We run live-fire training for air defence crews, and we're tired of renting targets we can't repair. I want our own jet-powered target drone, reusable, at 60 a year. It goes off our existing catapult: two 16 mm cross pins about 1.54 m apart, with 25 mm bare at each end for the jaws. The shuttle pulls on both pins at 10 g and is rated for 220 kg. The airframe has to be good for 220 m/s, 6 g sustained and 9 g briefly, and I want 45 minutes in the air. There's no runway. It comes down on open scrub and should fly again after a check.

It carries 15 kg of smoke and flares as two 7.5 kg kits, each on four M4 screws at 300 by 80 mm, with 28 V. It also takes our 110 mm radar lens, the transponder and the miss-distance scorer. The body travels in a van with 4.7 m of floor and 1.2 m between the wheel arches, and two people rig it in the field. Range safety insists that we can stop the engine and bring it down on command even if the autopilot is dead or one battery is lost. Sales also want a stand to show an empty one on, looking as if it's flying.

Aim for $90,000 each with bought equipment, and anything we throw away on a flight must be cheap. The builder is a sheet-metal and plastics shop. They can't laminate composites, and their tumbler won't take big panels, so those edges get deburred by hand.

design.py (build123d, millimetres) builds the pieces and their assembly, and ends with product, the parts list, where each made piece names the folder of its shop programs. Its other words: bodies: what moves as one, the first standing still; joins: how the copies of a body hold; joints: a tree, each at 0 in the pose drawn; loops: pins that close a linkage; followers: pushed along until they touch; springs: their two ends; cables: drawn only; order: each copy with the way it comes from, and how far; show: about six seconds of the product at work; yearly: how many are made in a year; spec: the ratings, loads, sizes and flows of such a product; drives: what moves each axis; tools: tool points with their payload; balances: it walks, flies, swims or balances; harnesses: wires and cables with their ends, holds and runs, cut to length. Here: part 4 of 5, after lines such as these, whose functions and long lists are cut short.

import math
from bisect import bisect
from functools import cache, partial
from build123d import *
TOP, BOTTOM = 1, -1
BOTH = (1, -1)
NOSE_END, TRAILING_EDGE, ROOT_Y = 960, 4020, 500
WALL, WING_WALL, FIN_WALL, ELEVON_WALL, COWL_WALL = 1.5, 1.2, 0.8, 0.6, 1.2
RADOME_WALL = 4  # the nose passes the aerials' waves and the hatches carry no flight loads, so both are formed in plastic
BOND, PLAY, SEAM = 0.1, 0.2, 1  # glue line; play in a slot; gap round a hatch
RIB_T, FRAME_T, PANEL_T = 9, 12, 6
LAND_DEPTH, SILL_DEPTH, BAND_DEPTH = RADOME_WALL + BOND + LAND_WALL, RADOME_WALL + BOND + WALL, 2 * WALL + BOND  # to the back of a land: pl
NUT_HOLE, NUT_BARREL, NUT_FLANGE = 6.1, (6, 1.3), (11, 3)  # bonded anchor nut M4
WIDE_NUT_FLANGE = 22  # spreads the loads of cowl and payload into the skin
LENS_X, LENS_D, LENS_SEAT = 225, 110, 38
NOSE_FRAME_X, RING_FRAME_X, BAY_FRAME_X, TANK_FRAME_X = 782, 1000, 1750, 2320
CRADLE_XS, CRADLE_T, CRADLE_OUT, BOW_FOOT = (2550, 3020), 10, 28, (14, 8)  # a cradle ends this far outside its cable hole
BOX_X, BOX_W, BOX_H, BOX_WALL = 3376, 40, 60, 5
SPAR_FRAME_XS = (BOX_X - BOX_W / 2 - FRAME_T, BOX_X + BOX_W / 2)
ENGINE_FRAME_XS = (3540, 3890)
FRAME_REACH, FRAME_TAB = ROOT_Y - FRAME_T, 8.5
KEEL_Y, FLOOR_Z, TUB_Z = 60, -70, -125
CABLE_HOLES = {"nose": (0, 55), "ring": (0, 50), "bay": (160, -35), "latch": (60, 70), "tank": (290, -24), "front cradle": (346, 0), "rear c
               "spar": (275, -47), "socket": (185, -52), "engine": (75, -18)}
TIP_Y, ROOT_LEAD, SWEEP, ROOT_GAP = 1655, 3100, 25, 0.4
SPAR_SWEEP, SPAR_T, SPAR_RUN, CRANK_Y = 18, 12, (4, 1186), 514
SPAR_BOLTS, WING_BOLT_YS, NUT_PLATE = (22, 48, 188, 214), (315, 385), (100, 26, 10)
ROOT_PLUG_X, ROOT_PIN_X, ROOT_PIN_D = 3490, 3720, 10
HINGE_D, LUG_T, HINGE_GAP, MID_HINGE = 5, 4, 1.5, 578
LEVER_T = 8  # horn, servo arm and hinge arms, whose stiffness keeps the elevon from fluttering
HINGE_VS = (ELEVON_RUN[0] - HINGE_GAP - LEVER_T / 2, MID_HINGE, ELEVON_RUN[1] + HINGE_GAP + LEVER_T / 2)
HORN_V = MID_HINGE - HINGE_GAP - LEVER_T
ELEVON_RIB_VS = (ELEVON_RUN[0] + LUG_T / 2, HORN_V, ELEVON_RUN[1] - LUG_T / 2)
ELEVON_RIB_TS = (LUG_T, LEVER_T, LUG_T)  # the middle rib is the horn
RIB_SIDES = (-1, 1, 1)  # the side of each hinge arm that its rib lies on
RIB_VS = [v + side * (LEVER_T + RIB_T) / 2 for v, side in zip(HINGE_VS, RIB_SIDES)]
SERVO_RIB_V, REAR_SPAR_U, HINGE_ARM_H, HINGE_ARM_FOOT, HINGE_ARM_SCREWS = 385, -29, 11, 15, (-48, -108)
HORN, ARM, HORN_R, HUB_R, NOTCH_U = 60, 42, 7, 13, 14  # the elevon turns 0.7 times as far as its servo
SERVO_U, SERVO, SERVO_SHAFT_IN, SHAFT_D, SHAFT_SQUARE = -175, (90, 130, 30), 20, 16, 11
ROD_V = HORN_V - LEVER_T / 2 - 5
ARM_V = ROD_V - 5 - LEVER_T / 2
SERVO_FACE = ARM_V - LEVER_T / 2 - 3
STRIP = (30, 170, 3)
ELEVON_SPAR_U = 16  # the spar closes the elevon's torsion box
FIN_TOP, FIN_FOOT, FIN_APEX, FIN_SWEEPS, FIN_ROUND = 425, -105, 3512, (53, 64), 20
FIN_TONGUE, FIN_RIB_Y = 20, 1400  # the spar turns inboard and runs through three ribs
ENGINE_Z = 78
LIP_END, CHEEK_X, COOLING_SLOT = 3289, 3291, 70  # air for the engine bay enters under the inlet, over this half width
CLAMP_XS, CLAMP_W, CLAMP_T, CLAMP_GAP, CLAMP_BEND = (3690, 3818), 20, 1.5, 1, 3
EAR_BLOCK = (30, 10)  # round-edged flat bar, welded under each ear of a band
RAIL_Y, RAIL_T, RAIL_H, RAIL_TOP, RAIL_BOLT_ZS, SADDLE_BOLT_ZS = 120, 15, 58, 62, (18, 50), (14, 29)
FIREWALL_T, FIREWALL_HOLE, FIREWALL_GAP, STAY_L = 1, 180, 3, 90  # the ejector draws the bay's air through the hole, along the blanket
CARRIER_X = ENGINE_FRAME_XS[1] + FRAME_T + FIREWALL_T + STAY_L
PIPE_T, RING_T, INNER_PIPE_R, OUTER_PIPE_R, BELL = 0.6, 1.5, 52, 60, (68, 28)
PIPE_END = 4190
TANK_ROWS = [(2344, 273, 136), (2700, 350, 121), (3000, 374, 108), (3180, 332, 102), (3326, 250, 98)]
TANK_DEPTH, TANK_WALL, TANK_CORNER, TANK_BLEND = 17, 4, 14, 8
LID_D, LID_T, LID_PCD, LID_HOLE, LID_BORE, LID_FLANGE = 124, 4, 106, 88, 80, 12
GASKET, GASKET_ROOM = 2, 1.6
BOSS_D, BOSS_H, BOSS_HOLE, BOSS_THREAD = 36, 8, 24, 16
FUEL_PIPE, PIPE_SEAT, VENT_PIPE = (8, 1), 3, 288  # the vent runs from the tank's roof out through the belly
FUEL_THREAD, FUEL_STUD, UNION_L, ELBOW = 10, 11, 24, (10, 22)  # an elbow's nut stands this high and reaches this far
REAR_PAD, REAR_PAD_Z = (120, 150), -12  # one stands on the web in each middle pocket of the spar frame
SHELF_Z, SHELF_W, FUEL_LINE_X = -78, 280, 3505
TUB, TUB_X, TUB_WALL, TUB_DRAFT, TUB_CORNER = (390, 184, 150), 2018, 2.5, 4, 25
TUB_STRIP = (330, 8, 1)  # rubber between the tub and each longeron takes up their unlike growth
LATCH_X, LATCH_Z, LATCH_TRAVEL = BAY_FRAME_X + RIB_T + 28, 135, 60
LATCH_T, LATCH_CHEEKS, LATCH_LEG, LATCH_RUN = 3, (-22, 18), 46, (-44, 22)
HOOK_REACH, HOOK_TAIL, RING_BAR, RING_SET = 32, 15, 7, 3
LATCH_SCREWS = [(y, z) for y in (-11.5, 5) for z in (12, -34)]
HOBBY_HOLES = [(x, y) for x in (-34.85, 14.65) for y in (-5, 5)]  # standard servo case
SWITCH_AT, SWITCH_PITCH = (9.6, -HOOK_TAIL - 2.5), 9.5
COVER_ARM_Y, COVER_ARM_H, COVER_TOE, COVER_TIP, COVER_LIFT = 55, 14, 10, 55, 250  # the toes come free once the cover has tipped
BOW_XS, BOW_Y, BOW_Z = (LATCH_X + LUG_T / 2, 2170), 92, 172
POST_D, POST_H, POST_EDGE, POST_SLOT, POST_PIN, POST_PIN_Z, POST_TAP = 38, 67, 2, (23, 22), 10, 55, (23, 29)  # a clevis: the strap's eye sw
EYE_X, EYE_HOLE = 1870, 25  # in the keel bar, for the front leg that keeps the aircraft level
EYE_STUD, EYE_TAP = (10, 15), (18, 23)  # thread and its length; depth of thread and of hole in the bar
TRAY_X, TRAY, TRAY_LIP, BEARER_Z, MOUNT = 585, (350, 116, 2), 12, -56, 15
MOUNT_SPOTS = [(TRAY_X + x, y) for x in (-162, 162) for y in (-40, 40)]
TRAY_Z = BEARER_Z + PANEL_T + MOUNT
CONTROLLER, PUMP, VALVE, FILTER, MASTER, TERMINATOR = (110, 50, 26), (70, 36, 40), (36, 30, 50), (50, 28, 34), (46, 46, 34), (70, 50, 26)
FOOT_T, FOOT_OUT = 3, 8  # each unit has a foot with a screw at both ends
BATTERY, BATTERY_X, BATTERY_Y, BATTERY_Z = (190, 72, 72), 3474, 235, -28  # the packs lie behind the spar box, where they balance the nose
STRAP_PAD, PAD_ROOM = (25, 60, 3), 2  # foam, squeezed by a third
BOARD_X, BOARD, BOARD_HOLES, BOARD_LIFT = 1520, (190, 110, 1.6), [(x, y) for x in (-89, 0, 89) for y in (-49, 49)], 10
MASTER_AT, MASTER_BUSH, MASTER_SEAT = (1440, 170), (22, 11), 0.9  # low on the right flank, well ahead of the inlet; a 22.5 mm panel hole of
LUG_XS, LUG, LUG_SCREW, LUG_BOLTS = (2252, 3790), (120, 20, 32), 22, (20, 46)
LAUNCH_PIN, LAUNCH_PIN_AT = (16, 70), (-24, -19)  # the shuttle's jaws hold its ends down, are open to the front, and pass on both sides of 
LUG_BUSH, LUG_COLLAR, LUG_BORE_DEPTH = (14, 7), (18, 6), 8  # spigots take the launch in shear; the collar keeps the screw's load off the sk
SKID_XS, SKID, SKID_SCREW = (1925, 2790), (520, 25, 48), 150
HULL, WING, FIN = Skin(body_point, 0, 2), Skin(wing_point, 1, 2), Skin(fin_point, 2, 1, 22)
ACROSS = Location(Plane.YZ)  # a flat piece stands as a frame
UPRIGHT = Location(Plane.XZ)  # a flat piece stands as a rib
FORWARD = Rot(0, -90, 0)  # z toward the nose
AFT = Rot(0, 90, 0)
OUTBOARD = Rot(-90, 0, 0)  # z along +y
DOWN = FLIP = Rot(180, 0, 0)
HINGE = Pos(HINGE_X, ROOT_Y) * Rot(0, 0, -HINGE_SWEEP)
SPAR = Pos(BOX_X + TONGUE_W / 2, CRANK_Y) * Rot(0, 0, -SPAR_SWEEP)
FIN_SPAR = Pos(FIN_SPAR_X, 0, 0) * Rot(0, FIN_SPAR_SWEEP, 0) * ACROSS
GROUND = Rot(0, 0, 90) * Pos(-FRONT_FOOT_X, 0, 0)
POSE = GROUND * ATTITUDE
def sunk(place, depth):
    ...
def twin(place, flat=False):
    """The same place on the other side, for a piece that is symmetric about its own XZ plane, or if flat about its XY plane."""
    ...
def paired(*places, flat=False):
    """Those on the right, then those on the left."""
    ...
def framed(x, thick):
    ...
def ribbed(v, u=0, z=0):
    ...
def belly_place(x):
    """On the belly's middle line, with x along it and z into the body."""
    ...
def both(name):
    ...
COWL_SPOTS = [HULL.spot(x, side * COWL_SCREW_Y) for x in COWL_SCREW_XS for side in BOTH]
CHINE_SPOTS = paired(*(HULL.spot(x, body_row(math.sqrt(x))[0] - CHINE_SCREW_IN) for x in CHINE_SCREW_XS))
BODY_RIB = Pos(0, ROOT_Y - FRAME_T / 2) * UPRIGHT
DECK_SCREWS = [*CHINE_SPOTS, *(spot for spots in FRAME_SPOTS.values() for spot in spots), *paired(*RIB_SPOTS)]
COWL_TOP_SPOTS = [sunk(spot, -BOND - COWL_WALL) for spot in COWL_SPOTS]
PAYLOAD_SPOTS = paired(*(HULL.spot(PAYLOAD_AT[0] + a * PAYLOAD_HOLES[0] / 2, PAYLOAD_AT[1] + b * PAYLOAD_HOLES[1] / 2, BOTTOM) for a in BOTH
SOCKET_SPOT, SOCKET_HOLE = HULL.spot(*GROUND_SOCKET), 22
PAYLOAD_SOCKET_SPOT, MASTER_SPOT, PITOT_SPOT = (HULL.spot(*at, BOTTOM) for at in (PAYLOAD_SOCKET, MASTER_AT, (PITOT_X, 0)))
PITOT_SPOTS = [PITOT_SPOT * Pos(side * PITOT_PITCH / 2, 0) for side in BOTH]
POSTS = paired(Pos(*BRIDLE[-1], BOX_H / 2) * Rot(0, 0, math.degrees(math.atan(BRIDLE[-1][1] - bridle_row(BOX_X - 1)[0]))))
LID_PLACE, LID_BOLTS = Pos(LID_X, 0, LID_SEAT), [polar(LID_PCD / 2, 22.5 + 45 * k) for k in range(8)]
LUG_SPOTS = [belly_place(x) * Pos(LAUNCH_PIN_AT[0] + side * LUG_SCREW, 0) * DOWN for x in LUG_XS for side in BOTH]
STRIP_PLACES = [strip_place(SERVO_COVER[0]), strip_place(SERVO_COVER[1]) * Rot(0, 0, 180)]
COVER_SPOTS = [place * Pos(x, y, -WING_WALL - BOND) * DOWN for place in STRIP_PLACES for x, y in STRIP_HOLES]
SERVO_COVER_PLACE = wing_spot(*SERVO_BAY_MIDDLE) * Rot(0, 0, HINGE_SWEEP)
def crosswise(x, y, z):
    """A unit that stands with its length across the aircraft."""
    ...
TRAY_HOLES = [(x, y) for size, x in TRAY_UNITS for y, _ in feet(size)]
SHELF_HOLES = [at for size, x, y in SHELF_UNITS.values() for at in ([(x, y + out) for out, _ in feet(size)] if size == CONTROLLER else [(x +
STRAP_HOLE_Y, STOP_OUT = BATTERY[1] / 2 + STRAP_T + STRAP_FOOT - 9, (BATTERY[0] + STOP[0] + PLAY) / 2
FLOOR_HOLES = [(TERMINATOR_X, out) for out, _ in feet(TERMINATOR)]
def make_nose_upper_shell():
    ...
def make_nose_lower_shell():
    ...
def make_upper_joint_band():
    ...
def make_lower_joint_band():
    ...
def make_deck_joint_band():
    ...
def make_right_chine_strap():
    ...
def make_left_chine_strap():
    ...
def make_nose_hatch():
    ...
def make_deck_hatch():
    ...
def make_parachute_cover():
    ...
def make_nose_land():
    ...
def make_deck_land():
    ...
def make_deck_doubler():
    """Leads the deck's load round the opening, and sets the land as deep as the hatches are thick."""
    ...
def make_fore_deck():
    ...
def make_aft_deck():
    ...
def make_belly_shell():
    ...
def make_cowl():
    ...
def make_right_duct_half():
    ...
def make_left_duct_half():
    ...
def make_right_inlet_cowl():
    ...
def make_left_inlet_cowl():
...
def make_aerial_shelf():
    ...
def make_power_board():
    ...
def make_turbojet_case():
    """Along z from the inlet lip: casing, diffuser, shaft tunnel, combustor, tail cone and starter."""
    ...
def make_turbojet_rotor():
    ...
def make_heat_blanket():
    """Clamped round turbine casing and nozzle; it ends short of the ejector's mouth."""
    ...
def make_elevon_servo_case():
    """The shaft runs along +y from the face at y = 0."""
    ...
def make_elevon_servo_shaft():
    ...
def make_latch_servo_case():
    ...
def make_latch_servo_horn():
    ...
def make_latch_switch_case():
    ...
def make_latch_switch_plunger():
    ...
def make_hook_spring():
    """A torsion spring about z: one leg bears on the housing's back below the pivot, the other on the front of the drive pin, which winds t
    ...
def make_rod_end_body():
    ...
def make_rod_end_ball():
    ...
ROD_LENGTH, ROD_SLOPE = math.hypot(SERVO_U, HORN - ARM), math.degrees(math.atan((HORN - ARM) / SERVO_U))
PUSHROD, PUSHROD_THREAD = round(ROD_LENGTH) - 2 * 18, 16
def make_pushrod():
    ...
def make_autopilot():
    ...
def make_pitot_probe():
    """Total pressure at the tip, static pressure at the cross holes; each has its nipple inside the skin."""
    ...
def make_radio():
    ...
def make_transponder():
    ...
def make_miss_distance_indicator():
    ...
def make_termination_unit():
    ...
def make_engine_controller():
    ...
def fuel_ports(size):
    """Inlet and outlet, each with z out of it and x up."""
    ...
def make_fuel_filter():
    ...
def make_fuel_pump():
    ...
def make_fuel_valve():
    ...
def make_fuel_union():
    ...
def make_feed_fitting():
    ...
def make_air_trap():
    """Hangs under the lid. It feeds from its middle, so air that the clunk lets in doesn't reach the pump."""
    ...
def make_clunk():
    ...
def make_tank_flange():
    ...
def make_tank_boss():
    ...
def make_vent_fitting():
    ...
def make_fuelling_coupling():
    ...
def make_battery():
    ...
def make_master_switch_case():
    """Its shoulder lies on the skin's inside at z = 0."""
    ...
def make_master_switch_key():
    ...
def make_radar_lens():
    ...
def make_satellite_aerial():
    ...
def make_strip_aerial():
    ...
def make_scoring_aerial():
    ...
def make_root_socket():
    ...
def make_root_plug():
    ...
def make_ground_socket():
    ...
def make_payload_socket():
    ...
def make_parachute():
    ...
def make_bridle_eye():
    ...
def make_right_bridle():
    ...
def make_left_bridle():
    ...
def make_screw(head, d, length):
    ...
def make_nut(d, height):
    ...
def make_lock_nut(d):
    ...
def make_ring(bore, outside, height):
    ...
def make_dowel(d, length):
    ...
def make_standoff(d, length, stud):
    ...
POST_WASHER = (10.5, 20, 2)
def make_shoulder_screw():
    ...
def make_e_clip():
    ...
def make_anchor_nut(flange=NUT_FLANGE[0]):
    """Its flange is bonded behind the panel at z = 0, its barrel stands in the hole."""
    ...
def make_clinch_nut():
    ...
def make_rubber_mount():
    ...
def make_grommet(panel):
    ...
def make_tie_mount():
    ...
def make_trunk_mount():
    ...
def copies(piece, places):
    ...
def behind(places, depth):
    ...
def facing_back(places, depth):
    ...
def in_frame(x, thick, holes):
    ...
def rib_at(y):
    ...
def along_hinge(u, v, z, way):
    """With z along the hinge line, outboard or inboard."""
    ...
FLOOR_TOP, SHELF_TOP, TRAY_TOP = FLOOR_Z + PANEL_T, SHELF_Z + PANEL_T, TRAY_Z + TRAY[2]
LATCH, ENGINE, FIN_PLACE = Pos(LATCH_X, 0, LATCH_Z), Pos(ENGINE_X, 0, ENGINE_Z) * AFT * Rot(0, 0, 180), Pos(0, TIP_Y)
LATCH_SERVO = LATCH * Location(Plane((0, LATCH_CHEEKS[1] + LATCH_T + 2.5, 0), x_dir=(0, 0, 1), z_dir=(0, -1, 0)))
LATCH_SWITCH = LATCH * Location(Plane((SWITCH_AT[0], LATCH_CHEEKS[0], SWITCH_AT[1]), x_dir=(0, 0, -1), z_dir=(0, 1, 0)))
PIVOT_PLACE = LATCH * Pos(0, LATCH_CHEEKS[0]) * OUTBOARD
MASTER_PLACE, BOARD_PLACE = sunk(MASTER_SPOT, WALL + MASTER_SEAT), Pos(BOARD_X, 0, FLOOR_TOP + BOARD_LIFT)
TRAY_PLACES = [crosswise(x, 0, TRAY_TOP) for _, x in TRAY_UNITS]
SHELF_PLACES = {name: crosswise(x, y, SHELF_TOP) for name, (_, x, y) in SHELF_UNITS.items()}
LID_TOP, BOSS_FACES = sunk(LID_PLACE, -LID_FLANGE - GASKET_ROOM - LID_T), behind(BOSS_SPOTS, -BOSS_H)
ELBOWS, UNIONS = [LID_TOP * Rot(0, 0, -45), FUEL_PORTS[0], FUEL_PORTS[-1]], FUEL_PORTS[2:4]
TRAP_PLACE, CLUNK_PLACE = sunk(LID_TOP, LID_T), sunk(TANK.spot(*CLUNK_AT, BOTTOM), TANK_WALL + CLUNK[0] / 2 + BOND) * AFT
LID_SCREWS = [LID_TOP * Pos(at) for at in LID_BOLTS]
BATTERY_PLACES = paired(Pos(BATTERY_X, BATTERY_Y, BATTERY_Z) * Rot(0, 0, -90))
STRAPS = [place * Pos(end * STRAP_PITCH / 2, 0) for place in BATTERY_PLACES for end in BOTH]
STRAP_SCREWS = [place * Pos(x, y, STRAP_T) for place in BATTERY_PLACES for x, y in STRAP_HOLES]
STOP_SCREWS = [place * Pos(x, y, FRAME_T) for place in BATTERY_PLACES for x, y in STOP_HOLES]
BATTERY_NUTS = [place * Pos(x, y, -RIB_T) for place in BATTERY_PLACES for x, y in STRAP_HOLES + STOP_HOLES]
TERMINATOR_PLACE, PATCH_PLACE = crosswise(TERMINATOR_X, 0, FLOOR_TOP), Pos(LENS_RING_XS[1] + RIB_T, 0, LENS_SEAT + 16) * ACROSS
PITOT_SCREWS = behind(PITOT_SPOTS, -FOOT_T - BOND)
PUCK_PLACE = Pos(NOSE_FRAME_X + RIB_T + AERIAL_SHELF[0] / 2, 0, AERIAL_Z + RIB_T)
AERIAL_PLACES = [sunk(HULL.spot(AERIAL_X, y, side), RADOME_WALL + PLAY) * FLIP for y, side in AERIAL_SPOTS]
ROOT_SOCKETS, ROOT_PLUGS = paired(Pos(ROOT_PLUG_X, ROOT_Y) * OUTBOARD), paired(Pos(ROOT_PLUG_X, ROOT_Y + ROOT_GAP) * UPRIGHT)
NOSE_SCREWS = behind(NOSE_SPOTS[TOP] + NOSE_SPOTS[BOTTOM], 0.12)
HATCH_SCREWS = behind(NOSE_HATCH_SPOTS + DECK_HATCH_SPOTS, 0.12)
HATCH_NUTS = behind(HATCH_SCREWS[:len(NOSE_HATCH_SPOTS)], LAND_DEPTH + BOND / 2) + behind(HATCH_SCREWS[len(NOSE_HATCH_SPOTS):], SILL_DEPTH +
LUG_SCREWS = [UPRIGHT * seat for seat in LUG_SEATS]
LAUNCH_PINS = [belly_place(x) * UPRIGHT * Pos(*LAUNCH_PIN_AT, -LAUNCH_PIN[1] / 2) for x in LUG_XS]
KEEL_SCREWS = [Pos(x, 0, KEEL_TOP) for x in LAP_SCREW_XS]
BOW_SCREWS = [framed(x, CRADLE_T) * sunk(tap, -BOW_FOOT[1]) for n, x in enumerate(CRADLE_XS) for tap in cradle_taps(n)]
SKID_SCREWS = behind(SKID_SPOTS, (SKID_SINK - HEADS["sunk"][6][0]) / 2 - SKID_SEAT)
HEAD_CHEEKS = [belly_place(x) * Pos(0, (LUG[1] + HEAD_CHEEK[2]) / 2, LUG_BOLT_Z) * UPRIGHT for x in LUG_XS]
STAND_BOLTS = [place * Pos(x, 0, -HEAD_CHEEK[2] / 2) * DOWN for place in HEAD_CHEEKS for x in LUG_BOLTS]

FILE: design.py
WING_BOLTS = paired(*(Pos(BOX_X, y, -BOX_H / 2) * DOWN for y in WING_BOLT_YS))
POST_BOLTS, POST_SCREWS = facing_back(POSTS, BOX_H), paired(sunk(POSTS[0] * POST_PIN_PLACE, -POST_WASHER[2]))
SPAR_SCREWS = paired(*behind(TONGUE_TAPS, -SPAR_T))
HINGE_SCREWS = paired(*(along_hinge(u, v - side * LEVER_T / 2, 0, -side) for v, side in zip(HINGE_VS, RIB_SIDES) for u in HINGE_ARM_SCREWS))
BUSHES = paired(*(along_hinge(0, v + side * thick / 2, 0, side) for v, thick, side in zip(ELEVON_RIB_VS, ELEVON_RIB_TS, RIB_SIDES)))
ELEVON_SPARS = paired(HINGE * Pos(ELEVON_SPAR_U, 0) * ACROSS, flat=True)
SERVO_SCREWS = paired(*(HINGE * Pos(u, v, -SERVO[2] / 2) * DOWN for u, v in SERVO_PLATE_HOLES))
ARM_SCREWS = paired(along_hinge(SERVO_U, ARM_V + LEVER_T / 2 + 1.2, 0, 1))
ROD_BOLTS = paired(along_hinge(SERVO_U, ARM_V - LEVER_T / 2, -ARM, -1), along_hinge(0, HORN_V + LEVER_T / 2, -HORN, 1))
ROD_ENDS = paired(ribbed(ROD_V, SERVO_U, -ARM) * Rot(0, 0, ROD_SLOPE), ribbed(ROD_V, 0, -HORN) * Rot(0, 0, 180 + ROD_SLOPE))
JAM_NUTS = [place * Pos(27, 0) * AFT for place in ROD_ENDS]
COVER_SCREWS = paired(*COVER_SPOTS)
RAIL_SCREWS = [Pos(ENGINE_FRAME_XS[0] - 1.6, y, z) * FORWARD for y, z in RAIL_BOLTS]
STAYS = [Pos(CARRIER_X - STAY_L, y, z) * AFT for y, z in RAIL_BOLTS]
PIPE_SCREWS = behind(STAYS, -STAY_L - RING_T)
EAR_BLOCKS = [Pos(x, 0, ENGINE_Z + EAR_RISE - EAR_BLOCK[1] / 2) * Rot(0, 0, turn) * Pos(0, EAR_BLOCK_Y) for x in CLAMP_XS for turn in (0, 180)]
CLAMP_SCREWS = [Pos(x, side * RAIL_Y, ENGINE_Z + EAR_RISE + CLAMP_T) for x in CLAMP_XS for side in BOTH]
SADDLE_SCREWS = [Pos(x, 0) * ACROSS * sunk(tap, -RAIL_T) for x in CLAMP_XS for tap in SADDLE_TAPS]
HOUSING_SCREWS = [Pos(BAY_FRAME_X + RIB_T + LATCH_T, y, LATCH_Z + z) * AFT for y, z in LATCH_SCREWS]
EAR_SCREWS = [LATCH_SERVO * Pos(x, y, -0.5) * DOWN for x, y in HOBBY_HOLES]
SWITCH_SCREWS = [LATCH_SWITCH * Pos(side * SWITCH_PITCH / 2, 0, 6.4) for side in BOTH]
RING_BOLTS = [Pos(LATCH_X - LUG_T / 2, y, z) * FORWARD for y, z in RING_SCREWS]
MOUNTS = [Pos(x, y, TRAY_Z - MOUNT) for x, y in MOUNT_SPOTS]
UNIT_SCREWS = [Pos(x, y, TRAY_TOP + FOOT_T) for x, y in TRAY_HOLES]
FLOOR_NUTS = [Pos(x, y, FLOOR_Z) for x, y in FLOOR_HOLES]
FLOOR_SCREWS = behind(FLOOR_NUTS, -PANEL_T - FOOT_T)
SHELF_SCREWS = [Pos(x, y, SHELF_TOP + FOOT_T) for x, y in SHELF_HOLES]
BOARD_POSTS = [Pos(BOARD_X + x, y, FLOOR_TOP) for x, y in BOARD_HOLES]
THIN_GROMMETS = [*in_frame(NOSE_FRAME_X, RIB_T, [CABLE_HOLES["nose"]]), *in_frame(RING_FRAME_X, RIB_T, [CABLE_HOLES["ring"]]), *in_frame(BAY_FRAME_X, RIB_T, [*both("bay"), CABLE_HOLES["latch"]]),
                 *paired(ribbed(RIB_VS[0], WING_CABLE_US[0]), ribbed(SERVO_RIB_V, WING_CABLE_US[1]))]
CRADLE_GROMMETS = [place for x, holes in zip(CRADLE_XS, CRADLE_CABLES) for place in in_frame(x, CRADLE_T, holes)]
THICK_GROMMETS = [*in_frame(TANK_FRAME_X, FRAME_T, both("tank")), *(place for x in SPAR_FRAME_XS for place in in_frame(x, FRAME_T, both("spar"))),
                  *in_frame(ENGINE_FRAME_XS[0], FRAME_T, ENGINE_FRAME_HOLES)]
TIE_SPOTS = [(1950, 200, 14, 0.15), (2150, 250, 14, 0.15), (2440, 330, 14, 0.17), (2690, 371, 8, 0.17), (2870, 404, 4, 0.19), (3150, 385, -18, 0.1)]  # x, y, heading and glue line along the belly's sides
TRUNK_MOUNTS = paired(*(sunk(HULL.spot(x, y, BOTTOM), WALL + glue) * FLIP * Rot(0, 0, heading) for x, y, heading, glue in TIE_SPOTS))
FLOOR_TIES = [Pos(1665, side * 92, FLOOR_TOP) * Rot(0, 0, side * 35) for side in BOTH] + [Pos(1290, -74, FLOOR_TOP)]
WING_TIES = paired(*(sunk(WING.spot(p.Y, p.X), WING_WALL + 0.1) * FLIP * Rot(0, 0, -70) for p in [(HINGE * Pos(-270, 210)).position]))
TIE_MOUNTS = [*FLOOR_TIES, *WING_TIES, Pos(BAY_FRAME_X, CABLE_HOLES["latch"][0], 42) * FORWARD, *(Pos(SPAR_FRAME_XS[1] + FRAME_T, -side * SPAR_TIE[0], SPAR_TIE[1]) * ACROSS for side in BOTH)]

if __name__ == "__main__":
    anchor_nut = make_anchor_nut()
    assembly = Compound(children=[
        GROUND * STAND["spine"].place * make_spine(),  # Spine-1
        GROUND * STAND["front_foot"].place * make_front_foot(),  # Front foot-1
        GROUND * STAND["rear_foot"].place * make_rear_foot(),  # Rear foot-1
        *[GROUND * place * make_outrigger() for place in OUTRIGGER_PLACES],  # Outrigger
        GROUND * STAND["heel"].place * make_heel(),  # Heel-1
        GROUND * STAND["front_post"].place * make_front_post(),  # Front post-1
        GROUND * STAND["rear_post"].place * make_rear_post(),  # Rear post-1
        GROUND * STAND["prop"].place * make_post_brace(),  # Post brace-1
        *[GROUND * place * make_tube_plug() for place in TUBE_ENDS],  # Tube plug
        *copies(make_head_plate(), HEAD_PLACES),  # Head plate
        *copies(make_head_cheek(), HEAD_CHEEKS),  # Head cheek
        *copies(make_screw("cap", 8, 20), STAND_BOLTS),  # Stand bolt

        POSE * make_belly_shell(),  # Belly shell-1
        POSE * make_fore_deck(),  # Fore deck-1
        POSE * make_aft_deck(),  # Aft deck-1
        *copies(make_screw("button", 4, 10), DECK_SCREWS),  # Deck screw
        *copies(anchor_nut, behind(CHINE_SPOTS, BAND_DEPTH + PLAY)),  # Deck nut
        POSE * make_right_chine_strap(),  # Right chine strap-1
        POSE * make_left_chine_strap(),  # Left chine strap-1
        POSE * make_deck_doubler(),  # Deck doubler-1
        POSE * make_deck_land(),  # Deck land-1
        POSE * make_deck_hatch(),  # Deck hatch-1
        POSE * make_upper_joint_band(),  # Upper joint band-1
        POSE * make_lower_joint_band(),  # Lower joint band-1
        POSE * make_deck_joint_band(),  # Deck joint band-1
        POSE * make_nose_upper_shell(),  # Nose upper shell-1
        POSE * make_nose_lower_shell(),  # Nose lower shell-1
        POSE * make_nose_land(),  # Nose land-1
        POSE * make_nose_hatch(),  # Nose hatch-1
        *copies(make_screw("sunk", 4, 12), NOSE_SCREWS),  # Nose screw
        *copies(anchor_nut, behind(NOSE_SCREWS, SILL_DEPTH + BOND / 2)),  # Band nut
        *copies(make_screw("sunk", 4, 12), HATCH_SCREWS),  # Hatch screw
        *copies(anchor_nut, HATCH_NUTS),  # Hatch nut

        POSE * belly_place(LUG_XS[0]) * UPRIGHT * make_front_lug(),  # Front lug-1
        POSE * belly_place(LUG_XS[1]) * UPRIGHT * make_rear_lug(),  # Rear lug-1
        *copies(make_dowel(*LAUNCH_PIN), LAUNCH_PINS),  # Launch pin
        *copies(make_lug_bush(), behind(LUG_SPOTS, LUG_COLLAR[1] / 2 - BOND)),  # Lug bush
        POSE * UPRIGHT * make_front_keel_bar(),  # Front keel bar-1
        POSE * UPRIGHT * make_rear_keel_bar(),  # Rear keel bar-1
        POSE * UPRIGHT * make_skid_bar(),  # Skid bar-1
        *copies(make_screw("cap", 8, 30), KEEL_SCREWS),  # Keel screw
        *copies(make_screw("cap", 8, 70), LUG_SCREWS[:2]),  # Front lug screw
        POSE * LUG_SCREWS[2] * make_screw("button", 8, 50),  # Rear lug screw-1
        POSE * LUG_SCREWS[3] * make_screw("button", 8, 65),  # Long lug screw-1
        POSE * belly_place(SKID_XS[0]) * UPRIGHT * make_front_skid(),  # Front skid-1
        POSE * belly_place(SKID_XS[1]) * UPRIGHT * make_rear_skid(),  # Rear skid-1
        *copies(make_screw("sunk", 6, 30), SKID_SCREWS),  # Skid screw
        *copies(make_anchor_nut(WIDE_NUT_FLANGE), behind(PAYLOAD_SPOTS, WALL + BOND)),  # Payload nut
        *copies(make_screw("button", 4, 8), behind(PAYLOAD_SPOTS, -BOND)),  # Blanking screw

        POSE * framed(LENS_RING_XS[0], RIB_T) * make_lens_ring(),  # Lens ring-1
        POSE * framed(LENS_RING_XS[1], RIB_T) * make_lens_frame(),  # Lens frame-1
        POSE * framed(NOSE_FRAME_X, RIB_T) * make_nose_frame(),  # Nose frame-1
        POSE * framed(RING_FRAME_X, RIB_T) * make_ring_frame(),  # Ring frame-1
        POSE * framed(BAY_FRAME_X, RIB_T) * make_bay_frame(),  # Bay frame-1
        POSE * framed(TANK_FRAME_X, FRAME_T) * make_tank_frame(),  # Tank frame-1
        POSE * framed(CRADLE_XS[0], CRADLE_T) * make_front_cradle(),  # Front cradle-1
        POSE * framed(CRADLE_XS[0], CRADLE_T) * make_front_tank_bow(),  # Front tank bow-1
        POSE * framed(CRADLE_XS[1], CRADLE_T) * make_rear_cradle(),  # Rear cradle-1
        POSE * framed(CRADLE_XS[1], CRADLE_T) * make_rear_tank_bow(),  # Rear tank bow-1
        POSE * framed(CRADLE_XS[0], CRADLE_T) * make_front_cradle_liner(),  # Front cradle liner-1
        POSE * framed(CRADLE_XS[0], CRADLE_T) * make_front_bow_liner(),  # Front bow liner-1
        POSE * framed(CRADLE_XS[1], CRADLE_T) * make_rear_cradle_liner(),  # Rear cradle liner-1
        POSE * framed(CRADLE_XS[1], CRADLE_T) * make_rear_bow_liner(),  # Rear bow liner-1
        *copies(make_screw("cap", 5, 20), BOW_SCREWS),  # Bow screw
        POSE * framed(SPAR_FRAME_XS[0], FRAME_T) * make_front_spar_frame(),  # Front spar frame-1
        POSE * framed(SPAR_FRAME_XS[1], FRAME_T) * make_rear_spar_frame(),  # Rear spar frame-1
        POSE * framed(ENGINE_FRAME_XS[0], FRAME_T) * make_front_engine_frame(),  # Front engine frame-1
        POSE * framed(ENGINE_FRAME_XS[1], FRAME_T) * make_rear_engine_frame(),  # Rear engine frame-1
        *copies(make_keel_longeron(), rib_at(KEEL_Y)),  # Keel longeron
        POSE * BODY_RIB * make_right_body_rib(),  # Right body rib-1
        POSE * twin(BODY_RIB, flat=True) * make_left_body_rib(),  # Left body rib-1
        POSE * Pos(BOX_X, 0) * make_spar_box(),  # Spar box-1
        *copies(make_nut_plate(), paired(crosswise(BOX_X, sum(WING_BOLT_YS) / 2, (BOX_H + NUT_PLATE[2]) / 2))),  # Nut plate
        *copies(make_screw("cap", 10, 70), WING_BOLTS),  # Wing bolt
        *copies(make_grommet(RIB_T), THIN_GROMMETS),  # Grommet
        *copies(make_grommet(FRAME_T), THICK_GROMMETS),  # Long grommet
        *copies(make_grommet(CRADLE_T), CRADLE_GROMMETS),  # Cradle grommet
        *copies(make_trunk_mount(), TRUNK_MOUNTS),  # Trunk mount
        *copies(make_tie_mount(), TIE_MOUNTS),  # Tie mount

        POSE * make_right_upper_skin(),  # Right upper skin-1
        POSE * make_right_lower_skin(),  # Right lower skin-1
        POSE * SERVO_COVER_PLACE * make_right_servo_cover(),  # Right servo cover-1
        POSE * make_left_upper_skin(),  # Left upper skin-1
        POSE * make_left_lower_skin(),  # Left lower skin-1
        POSE * twin(SERVO_COVER_PLACE) * make_left_servo_cover(),  # Left servo cover-1
        *copies(make_main_spar(), paired(SPAR * framed(0, SPAR_T), flat=True)),  # Main spar
        *copies(make_spar_tongue(), [Pos(), FLIP]),  # Spar tongue
        *copies(make_screw("cap", 10, 35), SPAR_SCREWS),  # Spar screw
        *copies(make_rear_spar(), paired(HINGE * Pos(REAR_SPAR_U, 0) * ACROSS, flat=True)),  # Rear spar
        *copies(make_root_rib(), rib_at(ROOT_Y + ROOT_GAP + FRAME_T / 2)),  # Root rib
        *copies(make_inner_rib(), paired(ribbed(RIB_VS[0]), flat=True)),  # Inner rib
        *copies(make_servo_rib(), paired(ribbed(SERVO_RIB_V), flat=True)),  # Servo rib
        *copies(make_middle_rib(), paired(ribbed(RIB_VS[1]), flat=True)),  # Middle rib
        *copies(make_outer_rib(), paired(ribbed(RIB_VS[2]), flat=True)),  # Outer rib
        *copies(make_tip_rib(), rib_at(TIP_Y - FRAME_T / 2)),  # Tip rib
        *copies(make_fin_rib(), rib_at(FIN_RIB_Y)),  # Fin rib
        *copies(make_nose_strip(), [Pos(), FLIP]),  # Nose strip
        *copies(make_dowel(ROOT_PIN_D, 2 * FRAME_T), paired(Pos(ROOT_PIN_X, FRAME_REACH + ROOT_GAP) * OUTBOARD)),  # Root pin
        *copies(make_root_socket(), ROOT_SOCKETS),  # Root socket
        *copies(make_root_plug(), ROOT_PLUGS),  # Root plug
        POSE * FIN_PLACE * make_right_fin_outer(),  # Right fin outer-1
        POSE * FIN_PLACE * make_right_fin_inner(),  # Right fin inner-1
        POSE * twin(FIN_PLACE) * make_left_fin_outer(),  # Left fin outer-1
        POSE * twin(FIN_PLACE) * make_left_fin_inner(),  # Left fin inner-1
        *copies(make_fin_spar(), paired(FIN_PLACE * FIN_SPAR, flat=True)),  # Fin spar
        *copies(make_fin_nose_strip(), rib_at(TIP_Y)),  # Fin nose strip
        *copies(make_fin_top_cap(), paired(FIN_PLACE * Pos(0, 0, FIN_TOP - PANEL_T / 2))),  # Fin top cap
        *copies(make_fin_foot_cap(), paired(FIN_PLACE * Pos(0, 0, FIN_FOOT + PANEL_T / 2))),  # Fin foot cap

        *copies(make_elevon_skin_a(), [HINGE, FLIP * HINGE]),  # Elevon skin A
        *copies(make_elevon_skin_b(), [HINGE, FLIP * HINGE]),  # Elevon skin B
        *copies(make_elevon_inner_rib(), paired(ribbed(ELEVON_RIB_VS[0]), flat=True)),  # Elevon inner rib
        *copies(make_elevon_horn(), paired(ribbed(ELEVON_RIB_VS[1]), flat=True)),  # Elevon horn
        *copies(make_elevon_outer_rib(), paired(ribbed(ELEVON_RIB_VS[2]), flat=True)),  # Elevon outer rib
        *copies(make_elevon_inner_spar(), ELEVON_SPARS),  # Elevon inner spar
        *copies(make_elevon_outer_spar(), ELEVON_SPARS),  # Elevon outer spar
        *copies(make_hinge_bush(), BUSHES),  # Hinge bush
        *copies(make_hinge_arm(), paired(*map(ribbed, HINGE_VS), flat=True)),  # Hinge arm
        *copies(make_screw("button", 4, 25), HINGE_SCREWS),  # Hinge screw
        *copies(make_ring(4.3, 12, 1), facing_back(HINGE_SCREWS, LEVER_T + RIB_T)),  # Hinge washer
        *copies(make_lock_nut(4), facing_back(HINGE_SCREWS, LEVER_T + RIB_T + 1)),  # Hinge nut
        *copies(make_hinge_rod(), paired(along_hinge(0, HINGE_ROD[0], 0, 1))),  # Hinge rod
        *copies(make_servo_plate(), paired(HINGE * Pos(0, 0, SERVO_PLATE_Z), flat=True)),  # Servo plate
        *copies(make_elevon_servo_case(), paired(HINGE * Pos(SERVO_U, SERVO_FACE), flat=True)),  # Elevon servo case
        *copies(make_elevon_servo_shaft(), paired(along_hinge(SERVO_U, SERVO_FACE, 0, 1))),  # Elevon servo shaft
        *copies(make_screw("button", 4, 35), SERVO_SCREWS),  # Servo screw
        *copies(make_servo_arm(), paired(ribbed(ARM_V, SERVO_U), flat=True)),  # Servo arm
        *copies(make_ring(5.3, 15, 1.2), behind(ARM_SCREWS, 1.2)),  # Arm washer
        *copies(make_screw("button", 5, 10), ARM_SCREWS),  # Arm screw
        *copies(make_pushrod(), [end * Pos((ROD_LENGTH - PUSHROD) / 2, 0) * AFT for end in ROD_ENDS[::2]]),  # Pushrod
        *copies(make_nut(5, 2.5), JAM_NUTS),  # Jam nut
        *copies(make_rod_end_body(), ROD_ENDS),  # Rod end body
        *copies(make_rod_end_ball(), ROD_ENDS),  # Rod end ball
        *copies(make_screw("cap", 5, 25), ROD_BOLTS),  # Rod bolt
        *copies(make_ring(5.3, 10, 1), facing_back(ROD_BOLTS, LEVER_T)),  # Rod washer
        *copies(make_lock_nut(5), facing_back(ROD_BOLTS, LEVER_T + 9)),  # Rod nut
        *copies(make_cover_strip(), paired(*behind(STRIP_PLACES, -STRIP[2] / 2))),  # Cover strip
        *copies(make_screw("button", 4, 10), COVER_SCREWS),  # Cover screw
        *copies(anchor_nut, behind(COVER_SCREWS, WING_WALL + BOND + STRIP[2])),  # Cover nut

        POSE * make_cowl(),  # Cowl-1
        *copies(make_screw("button", 4, 12), COWL_TOP_SPOTS),  # Cowl screw
        *copies(make_anchor_nut(WIDE_NUT_FLANGE), behind(COWL_SPOTS, WALL + BOND)),  # Cowl nut
        POSE * make_right_duct_half(),  # Right duct half-1
        POSE * make_left_duct_half(),  # Left duct half-1
        POSE * make_right_inlet_cowl(),  # Right inlet cowl-1
        POSE * make_left_inlet_cowl(),  # Left inlet cowl-1
        *copies(make_inlet_cheek(), paired(framed(CHEEK_X, PANEL_T), flat=True)),  # Inlet cheek
        POSE * ENGINE * make_turbojet_case(),  # Turbojet case-1
        POSE * ENGINE * make_turbojet_rotor(),  # Turbojet rotor-1
        POSE * ENGINE * make_heat_blanket(),  # Heat blanket-1
        *copies(make_engine_rail(), paired(Pos(RAIL_X, RAIL_Y) * UPRIGHT, flat=True)),  # Engine rail
        *copies(make_screw("cap", 6, 25), RAIL_SCREWS),  # Rail screw
        *copies(make_ring(6.4, 18, 1.6), behind(RAIL_SCREWS, 1.6)),  # Rail washer
        *copies(make_engine_saddle(), [Pos(x, 0) * ACROSS for x in CLAMP_XS]),  # Engine saddle
        *copies(make_screw("cap", 6, 25), SADDLE_SCREWS),  # Saddle screw
        *copies(make_engine_clamp(), [Pos(x, 0, ENGINE_Z) * ACROSS for x in CLAMP_XS]),  # Engine clamp
        *copies(make_ear_block(), EAR_BLOCKS),  # Ear block
        *copies(make_screw("cap", 6, 25), CLAMP_SCREWS),  # Clamp screw
        POSE * framed(ENGINE_FRAME_XS[1] + FRAME_T, FIREWALL_T) * make_firewall(),  # Firewall-1
        *copies(make_standoff(6, STAY_L, 25), STAYS),  # Pipe stay
        *copies(make_screw("button", 6, 10), PIPE_SCREWS),  # Pipe screw
        POSE * Pos(0, 0, ENGINE_Z) * framed(CARRIER_X, RING_T) * make_pipe_carrier(),  # Pipe carrier-1
        POSE * Pos(0, 0, ENGINE_Z) * framed(PIPE_END - RING_T, RING_T) * make_pipe_spacer(),  # Pipe spacer-1
        POSE * Pos(INNER_PIPE_X, 0, ENGINE_Z) * AFT * make_inner_pipe(),  # Inner pipe-1
        POSE * Pos(OUTER_PIPE_X, 0, ENGINE_Z) * AFT * make_outer_pipe(),  # Outer pipe-1
        POSE * Pos(INNER_PIPE_X, 0, ENGINE_Z) * FORWARD * make_bell_mouth(),  # Bell mouth-1

        POSE * make_fuel_tank(),  # Fuel tank-1
        POSE * framed(TANK_FRAME_X + FRAME_T, TANK_GAPS[0]) * make_front_tank_pad(),  # Front tank pad-1
        *copies(make_rear_tank_pad(), [framed(TANK_ROWS[-1][0], TANK_GAPS[1]) * Pos(y, REAR_PAD_Z) for y in each_way(SPAR_TIE[0] / 2)]),  # Rear tank pad
        POSE * LID_PLACE * make_tank_flange(),  # Tank flange-1
        POSE * sunk(TRAP_PLACE, GASKET_ROOM / 2) * make_lid_gasket(),  # Lid gasket-1
        POSE * sunk(LID_TOP, LID_T / 2) * make_tank_lid(),  # Tank lid-1
        *copies(make_screw("button", 5, 12), LID_SCREWS),  # Lid screw
        POSE * TRAP_PLACE * make_air_trap(),  # Air trap-1
        POSE * CLUNK_PLACE * make_clunk(),  # Clunk-1
        *copies(make_feed_fitting(), ELBOWS),  # Feed fitting
        *copies(make_tank_boss(), BOSS_FACES),  # Tank boss
        POSE * BOSS_FACES[1] * make_vent_fitting(),  # Vent fitting-1

        POSE * sunk(BOSS_FACES[1], -PIPE_SEAT) * FLIP * make_vent_pipe(),  # Vent pipe-1
        POSE * BOSS_FACES[0] * make_fuelling_coupling(),  # Fuelling coupling-1
        POSE * Pos(0, 0, SHELF_Z + PANEL_T / 2) * make_pump_shelf(),  # Pump shelf-1
        POSE * SHELF_PLACES["controller"] * make_engine_controller(),  # Engine controller-1
        POSE * SHELF_PLACES["filter"] * make_fuel_filter(),  # Fuel filter-1
        POSE * SHELF_PLACES["pump"] * make_fuel_pump(),  # Fuel pump-1
        POSE * SHELF_PLACES["valve"] * make_fuel_valve(),  # Fuel valve-1
        *copies(make_fuel_union(), UNIONS),  # Fuel union
        *copies(make_screw("button", 4, 12), SHELF_SCREWS),  # Shelf screw
        *copies(anchor_nut, behind(SHELF_SCREWS, FOOT_T + PANEL_T)),  # Shelf nut

        *copies(make_tub_strip(), [Pos(TUB_X, y, TUB_Z - TUB_STRIP[2] / 2) for y in each_way(KEEL_Y)]),  # Tub strip
        POSE * Pos(TUB_X, 0, TUB_Z + BOND) * make_parachute_tub(),  # Parachute tub-1
        POSE * Pos(TUB_X, 0, TUB_Z + BOND + TUB_WALL) * make_parachute(),  # Parachute-1
        POSE * make_right_bridle(),  # Right bridle-1
        POSE * make_left_bridle(),  # Left bridle-1
        *copies(make_bridle_post(), POSTS),  # Bridle post
        *copies(make_screw("cap", 10, 80), POST_BOLTS),  # Post bolt
        *copies(make_ring(*POST_WASHER), behind(POST_SCREWS, POST_WASHER[2])),  # Post washer
        *copies(make_shoulder_screw(), POST_SCREWS),  # Post screw
        *copies(make_lock_nut(8), facing_back(POST_SCREWS, POST_D + POST_WASHER[2])),  # Post nut
        POSE * Pos(EYE_X, 0, TUB_Z) * make_bridle_eye(),  # Bridle eye-1
        POSE * make_parachute_cover(),  # Parachute cover-1
        POSE * framed(BOW_XS[0], FRAME_T) * make_front_cover_bow(),  # Front cover bow-1
        POSE * framed(BOW_XS[1], FRAME_T) * make_rear_cover_bow(),  # Rear cover bow-1
        *copies(make_cover_arm(), rib_at(COVER_ARM_Y)),  # Cover arm
        POSE * Pos(LATCH_X, 0) * ACROSS * make_latch_ring(),  # Latch ring-1
        *copies(make_screw("button", 4, 20), RING_BOLTS),  # Ring screw
        *copies(anchor_nut, behind(RING_BOLTS, LUG_T + FRAME_T)),  # Ring nut
        POSE * LATCH * make_latch_housing(),  # Latch housing-1
        *copies(make_screw("button", 4, 16), HOUSING_SCREWS),  # Housing screw
        *copies(anchor_nut, behind(HOUSING_SCREWS, LATCH_T + RIB_T)),  # Housing nut
        POSE * PIVOT_PLACE * make_hook_pivot(),  # Hook pivot-1
        POSE * sunk(PIVOT_PLACE, LATCH_T) * DOWN * make_lock_nut(5),  # Pivot nut-1
        POSE * LATCH * Pos(0, HOOK_Y) * UPRIGHT * make_latch_hook(),  # Latch hook-1
        POSE * sunk(PIVOT_PLACE, -23.12) * make_e_clip(),  # Hook clip-1
        POSE * PIVOT_PLACE * Pos(0, HOOK_TAIL, 1) * make_dowel(3, 32),  # Drive pin-1
        POSE * LATCH * Pos(0, -5.5) * UPRIGHT * make_hook_spring(),  # Hook spring-1
        POSE * PIVOT_PLACE * make_ring(10.2, 14, 9),  # Spring spacer-1
        POSE * LATCH_SERVO * make_latch_servo_case(),  # Latch servo case-1
        POSE * LATCH_SERVO * make_latch_servo_horn(),  # Latch servo horn-1
        *copies(make_screw("button", 3, 6), EAR_SCREWS),  # Ear screw
        *copies(make_ring(3.2, 7, 0.5), behind(EAR_SCREWS, 0.5)),  # Ear washer
        POSE * LATCH_SWITCH * make_latch_switch_case(),  # Latch switch case-1
        POSE * LATCH_SWITCH * make_latch_switch_plunger(),  # Latch switch plunger-1
        *copies(make_screw("cap", 2, 10), SWITCH_SCREWS),  # Switch screw

        POSE * Pos(LENS_X, 0) * make_radar_lens(),  # Radar lens-1
        POSE * Pos(0, 0, BEARER_Z + PANEL_T / 2) * make_front_bearer(),  # Front bearer-1
        POSE * Pos(0, 0, BEARER_Z + PANEL_T / 2) * make_rear_bearer(),  # Rear bearer-1
        POSE * framed(BEARER_WEB_XS[0], RIB_T) * make_front_bearer_web(),  # Front bearer web-1
        POSE * framed(BEARER_WEB_XS[1], RIB_T) * make_rear_bearer_web(),  # Rear bearer web-1
        *copies(make_rubber_mount(), MOUNTS),  # Rubber mount
        *copies(anchor_nut, behind(MOUNTS, PANEL_T)),  # Mount nut
        POSE * Pos(TRAY_X, 0, TRAY_Z) * make_avionics_tray(),  # Avionics tray-1
        *copies(make_screw("button", 4, 6), behind(MOUNTS, -MOUNT - TRAY[2])),  # Tray screw
        *copies(make_clinch_nut(), facing_back(UNIT_SCREWS, FOOT_T + TRAY[2])),  # Clinch nut
        *copies(make_screw("button", 4, 8), UNIT_SCREWS),  # Unit screw
        POSE * TRAY_PLACES[0] * make_autopilot(),  # Autopilot-1
        POSE * TRAY_PLACES[1] * make_radio(),  # Radio-1
        POSE * TRAY_PLACES[2] * make_transponder(),  # Transponder-1
        POSE * TRAY_PLACES[3] * make_miss_distance_indicator(),  # Miss distance indicator-1
        POSE * sunk(PUCK_PLACE, RIB_T / 2) * make_aerial_shelf(),  # Aerial shelf-1
        POSE * PUCK_PLACE * make_satellite_aerial(),  # Satellite aerial-1
        *copies(make_strip_aerial(), AERIAL_PLACES),  # Strip aerial
        POSE * PATCH_PLACE * make_scoring_aerial(),  # Scoring aerial-1
        POSE * sunk(PITOT_SPOT, -BOND) * make_pitot_probe(),  # Pitot probe-1
        *copies(make_screw("button", 4, 12), PITOT_SCREWS),  # Pitot screw
        *copies(anchor_nut, behind(PITOT_SPOTS, RADOME_WALL + PLAY)),  # Pitot nut
        POSE * Pos(0, 0, FLOOR_Z + PANEL_T / 2) * make_equipment_floor(),  # Equipment floor-1
        *copies(make_battery(), BATTERY_PLACES),  # Battery
        *copies(make_battery_shelf(), behind(BATTERY_PLACES, RIB_T / 2)),  # Battery shelf
        *copies(make_battery_strap(), STRAPS),  # Battery strap
        *copies(make_strap_pad(), behind(STRAPS, STRAP_PAD[2] / 2 - BATTERY[2] - PAD_ROOM)),  # Strap pad
        *copies(make_battery_stop(), [place * Pos(end * STOP_OUT, 0, FRAME_T / 2) for place in BATTERY_PLACES for end in BOTH]),  # Battery stop
        *copies(make_screw("button", 4, 16), STRAP_SCREWS),  # Strap screw
        *copies(make_screw("button", 4, 25), STOP_SCREWS),  # Stop screw
        *copies(anchor_nut, BATTERY_NUTS),  # Battery nut
        POSE * MASTER_PLACE * make_master_switch_case(),  # Master switch case-1
        POSE * sunk(MASTER_PLACE, -MASTER_BUSH[1]) * make_master_switch_key(),  # Master switch key-1
        POSE * sunk(MASTER_SPOT, -BOND) * make_nut(MASTER_BUSH[0], 4),  # Switch nut-1
        POSE * TERMINATOR_PLACE * make_termination_unit(),  # Termination unit-1
        *copies(make_screw("button", 4, 12), FLOOR_SCREWS),  # Floor screw
        *copies(anchor_nut, FLOOR_NUTS),  # Floor nut
        POSE * BOARD_PLACE * make_power_board(),  # Power board-1
        *copies(make_standoff(3, BOARD_LIFT, 10), BOARD_POSTS),  # Board standoff
        *copies(make_nut(3, 2.4), facing_back(BOARD_POSTS, PANEL_T)),  # Standoff nut
        *copies(make_screw("button", 3, 6), behind(BOARD_POSTS, -BOARD_LIFT - BOARD[2])),  # Board screw
        POSE * SOCKET_SPOT * make_ground_socket(),  # Ground socket-1
        POSE * PAYLOAD_SOCKET_SPOT * make_payload_socket(),  # Payload socket-1
    ])


# ---------------------------------------------------------------- product

def point(*xyz, on=Pos()):
    return [round(v, 3) for v in (POSE * on * Pos(*xyz)).position]


def way(*xyz, on=Pos()):
    return [round(v, 6) for v in ((POSE * on * Pos(*xyz)).position - (POSE * on).position).normalized()]


def some(name, *numbers):
    return [f"{name}-{n}" for n in numbers]


def run(name, last, first=1):
    return some(name, *range(first, last + 1))


def of_side(name, each, n):
    """The copies on the right (n = 1) or the left (n = 2)."""
    return run(name, each * n, each * (n - 1) + 1)


def made(material, finish, *names, **more):
    return {name: {"folder": name.lower().replace(" ", "_"), "material": material, "finish": finish, **more} for name in names}


def unit(bought, grams, material, finish, **more):
    return {"bought": bought, "grams": grams, "material": material, "finish": finish, **more}


def thread(d, start, end, male=False, on=Pos()):
    ends = [[round(v, 3) for v in (on * Pos(0, 0, z)).position] for z in (start, end)]
    return {"male": male, "d": d, "pitch": {3: 0.5, 4: 0.7, 5: 0.8, 6: 1, 8: 1.25, 10: 1, 16: 1.5, 22: 1}[d], "from": ends[0], "to": ends[1]}


def port_threads(size):
    return [thread(FUEL_THREAD, 0, -FUEL_STUD - 2, on=port) for port in fuel_ports(size)]


ORANGE, BLACK, WEBBING, ALLOY, STAINLESS = "#ff5f0a paint", "black paint", "#ff5f0a fabric", "aluminium", "stainless steel"
TURBOJET = "turbojet 780 N, 200 mm, with starter motor, speed pickup and thermocouple"
ELEVON_SERVO = "sealed brushless servo actuator 28 V, 30 N m rated, 45 peak, 175 deg/s, 380:1 steel spur gears, 12-bit magnetic encoder, CAN"
LATCH_DRIVE = "hobby servo standard 65 g, digital, 3.2 N m, with slotted aluminium horn"
MICROSWITCH = "snap-action limit switch 5 A, 19.8 x 10.2 x 6.4, with solder tags"
ISOLATOR = "two-pole rotary battery switch 32 V 30 A, sealed, for a 22.5 mm panel hole"
ROD_END = "ball rod end ISO 12240-4 K, M5 female, 5 mm bore"
STANDARD = {  # a screw in a tapped hole is set with thread locker
    "ISO10642 M4x12": ["Nose screw", "Hatch screw"], "ISO10642 M6x30": ["Skid screw"], "ISO4762 M2x10": ["Switch screw"], "ISO4762 M5x20": ["Bow screw"],
    "ISO4762 M6x25": ["Rail screw", "Saddle screw", "Clamp screw"], "ISO4762 M8x20": ["Stand bolt"], "ISO4762 M10x35": ["Spar screw"], "ISO4762 M10x70": ["Wing bolt"],
    "ISO4762 M10x80": ["Post bolt"], "ISO7380 M3x6": ["Ear screw", "Board screw"], "ISO7380 M4x6": ["Tray screw"], "ISO7380 M4x8": ["Unit screw", "Blanking screw"],
    "ISO7380 M4x10": ["Cover screw"], "ISO7380 M4x12": ["Cowl screw", "Shelf screw", "Floor screw", "Pitot screw"], "ISO7380 M4x16": ["Housing screw", "Strap screw"],
    "ISO7380 M4x20": ["Ring screw"], "ISO7380 M4x25": ["Stop screw", "Hinge screw"], "ISO7380 M4x35": ["Servo screw"], "ISO7380 M5x10": ["Arm screw"], "ISO7380 M6x10": ["Pipe screw"],
    "ISO7380 M5x12": ["Lid screw"], "ISO7380 M8x50": ["Rear lug screw"], "ISO7380 M8x65": ["Long lug screw"],
    "ISO10511 M4": ["Hinge nut"], "ISO7040 M8": ["Post nut"], "ISO7040 M5": ["Rod nut", "Pivot nut"], "ISO4035 M5": ["Jam nut"],
    "ISO4032 M3": ["Standoff nut"], "ISO7089 M3": ["Ear washer"], "ISO7089 M5": ["Rod washer"], "ISO7089 M10": ["Post washer"], "DIN6799 5": ["Hook clip"],
    "ISO2338 3x32": ["Drive pin"], "ISO2338 10x24": ["Root pin"], "CLINCH M4": ["Clinch nut"],
}
ANCHOR_NUTS = [f"{where} nut" for where in ("Band", "Hatch", "Deck", "Cover", "Shelf", "Battery", "Pitot", "Ring", "Housing", "Mount", "Floor")]

pieces = {
    **made("mild steel S235", BLACK, "Spine", "Front foot", "Rear foot", "Outrigger", "Heel", "Front post", "Rear post", "Post brace", "Head plate", "Head cheek"),
    **made("aluminium 5052-H32", ORANGE, "Belly shell", "Fore deck", "Aft deck", "Deck doubler", "Deck land", "Upper joint band", "Lower joint band", "Deck joint band", "Cowl",
           "Elevon skin A", "Elevon skin B", "Fin top cap", "Fin foot cap", "Inlet cheek",
           *(f"{side} {name}" for side in ("Right", "Left") for name in ("chine strap", "upper skin", "lower skin", "servo cover", "fin outer", "fin inner", "inlet cowl"))),
    **made("aluminium 5052-H32", BLACK, "Right duct half", "Left duct half"),
    **made("PC", ORANGE, "Nose upper shell", "Nose lower shell", "Nose land", "Nose hatch", "Deck hatch", "Parachute cover"),
    **made("PC", "grey plastic", "Parachute tub"),
    **made("HDPE", "white plastic", "Fuel tank"),
    **made("HDPE", "black plastic", "Front skid", "Rear skid"),
    **made("plywood", "plywood", "Lens ring", "Lens frame", "Nose frame", "Aerial shelf", "Front bearer", "Rear bearer", "Front bearer web", "Rear bearer web",
           "Front cover bow", "Rear cover bow"),  # no metal round lens and aerials; the parachute's cover is lost on each flight
    **made("aluminium 6061-T6", ALLOY, "Ring frame", "Bay frame", "Tank frame", "Front spar frame", "Rear spar frame", "Front engine frame", "Keel longeron", "Right body rib", "Left body rib",
           "Rear spar", "Root rib", "Inner rib", "Servo rib", "Middle rib", "Outer rib", "Tip rib", "Fin rib", "Nose strip", "Fin nose strip", "Elevon inner spar", "Elevon outer spar",
           "Equipment floor", "Pump shelf", "Battery shelf", "Battery stop"),
    **made("aluminium 7075-T6", ORANGE, "Bridle post"),
    **made("aluminium 7075-T6", ALLOY, "Main spar", "Spar tongue", "Hinge arm", "Servo arm", "Cover arm", "Elevon inner rib", "Elevon horn", "Elevon outer rib",
           "Spar box", "Front keel bar", "Rear keel bar", "Skid bar", "Front cradle", "Front tank bow", "Rear cradle", "Rear tank bow",
           "Rear engine frame", "Fin spar"),
    **made("aluminium 6061-T6", ALLOY, "Engine rail", "Engine saddle", "Servo plate", "Cover strip", "Tank lid"),
    **made("aluminium 5052-H32", ALLOY, "Avionics tray", "Battery strap", "Vent pipe"),
    **made("foam", "dark grey plastic", "Front tank pad", "Rear tank pad", "Strap pad",
           *(f"{end} {half} liner" for end in ("Front", "Rear") for half in ("cradle", "bow"))),  # closed-cell polyethylene
    **made("rubber", "black rubber", "Lid gasket", "Tub strip"),  # NBR
    **made("alloy steel 42CrMo4", "zinc steel", "Lug bush"),
    **made("mild steel S235", "zinc steel", "Front lug", "Rear lug", "Nut plate"),
    **made("stainless steel 304", STAINLESS, "Pushrod", "Engine clamp", "Ear block", "Firewall", "Pipe carrier", "Pipe spacer", "Inner pipe", "Outer pipe", "Bell mouth",
           "Latch housing", "Latch hook"),
    **made("stainless steel 303", STAINLESS, "Hook pivot"),
    **made("stainless spring steel 301", STAINLESS, "Hinge rod"),
    **made("phosphor bronze", "bronze", "Latch ring"),  # greased where the hook slides
    **made("FR4", "green plastic", "Power board"),
    **{name: {"bought": code, "finish": STAINLESS} for code, names in STANDARD.items() for name in names},
    **{name: {"bought": f"ISO4762 {size}", "finish": "blackened steel"} for name, size in (("Front lug screw", "M8x70"), ("Keel screw", "M8x30"), ("Rod bolt", "M5x25"))},  # class 12.9
    "Deck screw": {"bought": "ISO7380 M4x10", "material": STAINLESS, "finish": ORANGE},  # painted over with the deck
    "Launch pin": unit("hardened dowel pin ISO 8734 16 x 70, stainless", 108, "stainless steel 420", STAINLESS),
    **{name: unit("bonded self-locking anchor nut M4, stainless", 2.5, STAINLESS, STAINLESS, threads=[thread(4, NUT_BARREL[1], -NUT_FLANGE[1])]) for name in ANCHOR_NUTS},
    **{name: unit("bonded self-locking anchor nut M4 with 22 mm base, stainless", 9, STAINLESS, STAINLESS, threads=[thread(4, NUT_BARREL[1], -NUT_FLANGE[1])]) for name in ("Cowl nut", "Payload nut")},
    "Rail washer": unit("large washer ISO 7093 M6, stainless", 2.8, STAINLESS, STAINLESS),
    "Arm washer": unit("large washer ISO 7093 M5, stainless", 1.5, STAINLESS, STAINLESS),
    "Hinge washer": unit("large washer ISO 7093 M4, stainless", 0.8, STAINLESS, STAINLESS),
    "Post screw": unit("shoulder screw 10 x 40, M8, 12.9", 40, "alloy steel 12.9", "blackened steel", threads=[thread(8, -40, -53, True)]),
    "Bridle eye": unit("swivel load ring M10, grade 10, 900 kg in any direction", 170, "alloy steel 42CrMo4", "zinc steel",
                       threads=[{**thread(EYE_STUD[0], 0, -EYE_STUD[1], True), "pitch": 1.5}]),
    "Pipe stay": unit("hexagon standoff M6 x 90, male and female, stainless", 63, STAINLESS, STAINLESS, threads=[thread(6, 0, -25, True), thread(6, STAY_L, STAY_L - 12)]),
    "Board standoff": unit("hexagon standoff M3 x 10, male and female", 2.3, "brass", "brass", threads=[thread(3, 0, -10, True), thread(3, BOARD_LIFT, BOARD_LIFT - 6)]),
    "Rubber mount": unit("rubber buffer mount 15 x 15 M4, stud 10 mm and tapped hole", 8, "rubber", "black rubber", threads=[thread(4, 0, -10, True), thread(4, MOUNT, MOUNT - 5)]),
    "Tube plug": unit("ribbed plug for square tube 30 x 30", 6, "LDPE", "black plastic"),
    "Grommet": unit("rubber grommet 22 x 18 for a 9 mm panel", 2.6, "rubber", "black rubber"),
    "Long grommet": unit("rubber grommet 22 x 18 for a 12 mm panel", 3, "rubber", "black rubber"),
    "Cradle grommet": unit("rubber grommet 22 x 18 for a 10 mm panel", 2.7, "rubber", "black rubber"),
    "Trunk mount": unit("bonded cable tie mount 42 x 18 mm", 1.9, "PA6", "white plastic"),
    "Tie mount": unit("bonded cable tie mount 18 mm", 1.1, "PA6", "white plastic"),
    "Hinge bush": unit("flanged high-load polymer plain bearing 5 x 7 x 5, 150 MPa", 0.2, "PEEK, carbon-filled", "dark grey plastic"),
    "Rod end body": unit(ROD_END, 12.2, "zinc steel", "zinc steel", threads=[{**thread(5, 0, 0), "from": [27, 0, 0], "to": [16, 0, 0]}]),
    "Rod end ball": unit(ROD_END, 3.8, "bearing steel", "chrome"),
    "Elevon servo case": unit(ELEVON_SERVO, 1200, ALLOY, "dark grey paint"),
    "Elevon servo shaft": unit(ELEVON_SERVO, 18, STAINLESS, STAINLESS, threads=[thread(5, LEVER_T + 2.8, LEVER_T - 9)]),
    "Latch servo case": unit(LATCH_DRIVE, 62, "PA6-GF30", "black plastic"),
    "Latch servo horn": unit(LATCH_DRIVE, 3, ALLOY, ALLOY),
    "Latch switch case": unit(MICROSWITCH, 1.6, "PBT-GF30", "black plastic"),
    "Latch switch plunger": unit(MICROSWITCH, 0.02, "PBT-GF30", "red plastic"),
    "Spring spacer": unit("nylon spacer ring 10.2 x 14 x 9", 0.7, "PA6", "white plastic"),
    "Hook spring": unit("torsion spring 1 x 13.4, 6 turns, stainless, fitted with 60 degrees of preload", 1.8, "stainless spring steel 301", STAINLESS, flexible=True),
    "Turbojet case": unit(TURBOJET, 7600, STAINLESS, STAINLESS),
    "Turbojet rotor": unit(TURBOJET, 1550, STAINLESS, "blackened steel"),
    "Heat blanket": unit("turbine insulation blanket, 12 mm silica felt in stainless foil, with built-in band clamp, 900 C", 160, "silica felt", STAINLESS),
    "Engine controller": unit("turbojet control unit 28 V, CAN", 280, ALLOY, "dark grey paint"),
    "Fuel pump": unit("brushless gear pump for kerosene 28 V 40 W, with 8 bar relief valve, ports M10 x 1", 340, ALLOY, ALLOY, threads=port_threads(PUMP)),
    "Fuel valve": unit("solenoid fuel shut-off valve 28 V 8 W, closed when dead, ports M10 x 1", 150, "brass", "brass", threads=port_threads(VALVE)),
    "Fuel filter": unit("inline fuel filter 40 um with foot, ports M10 x 1", 70, ALLOY, "#2a4fa0 paint", threads=port_threads(FILTER)),
    "Fuel union": unit("swivel union M10 x 1, male both ends, FKM seals", 11, ALLOY, "#2a4fa0 paint",
                       threads=[thread(FUEL_THREAD, 0, -FUEL_STUD, True), thread(FUEL_THREAD, UNION_L, UNION_L + FUEL_STUD, True)]),
    "Feed fitting": unit("swivel elbow M10 x 1 with FKM seal and compression nut for 8 x 6 hose", 14, ALLOY, "#2a4fa0 paint", threads=[thread(FUEL_THREAD, 0, -FUEL_STUD, True)]),
    "Air trap": unit("header tank 0.5 l with air-trap membrane, for kerosene, outlet M10 x 1", 250, ALLOY, ALLOY, threads=[thread(FUEL_THREAD, 0, -FUEL_STUD)]),
    "Clunk": unit("felt-covered clunk weight for 8 mm fuel hose", 120, "brass", "brass"),  # it tumbles in the tank at its hose's end
    "Tank flange": unit("spin-weld tank flange, bore 80, with eight blind M5 inserts", 110, "HDPE", "white plastic",
                        threads=[thread(5, LID_FLANGE, 2, on=Pos(at)) for at in LID_BOLTS]),
    "Tank boss": unit("spin-weld tank boss with M16 x 1.5 insert", 14, "HDPE", "white plastic", threads=[thread(BOSS_THREAD, 0, -BOSS_H - TANK_WALL)]),
    "Vent fitting": unit("tank vent M16 x 1.5 with FKM O-ring, socket for 8 mm pipe and soft tail", 16, ALLOY, ALLOY, threads=[thread(BOSS_THREAD, 0, -FUEL_STUD, True)]),
    "Fuelling coupling": unit("self-sealing fuelling and drain coupling M16 x 1.5 with FKM O-ring", 35, ALLOY, ALLOY, threads=[thread(BOSS_THREAD, 0, -FUEL_STUD, True)]),
    "Parachute": unit("recovery parachute for 220 kg, packed in its bag with spring pilot chute and front bridle leg", 9000, "nylon", "#5d6447 fabric"),
    **{f"{side} bridle": unit("aramid webbing bridle leg 22 mm, 25 kN, sewn eye", 70, "aramid webbing", WEBBING) for side in ("Right", "Left")},
    "Radar lens": unit("Luneburg lens reflector 110 mm", 520, "PS", "white plastic"),
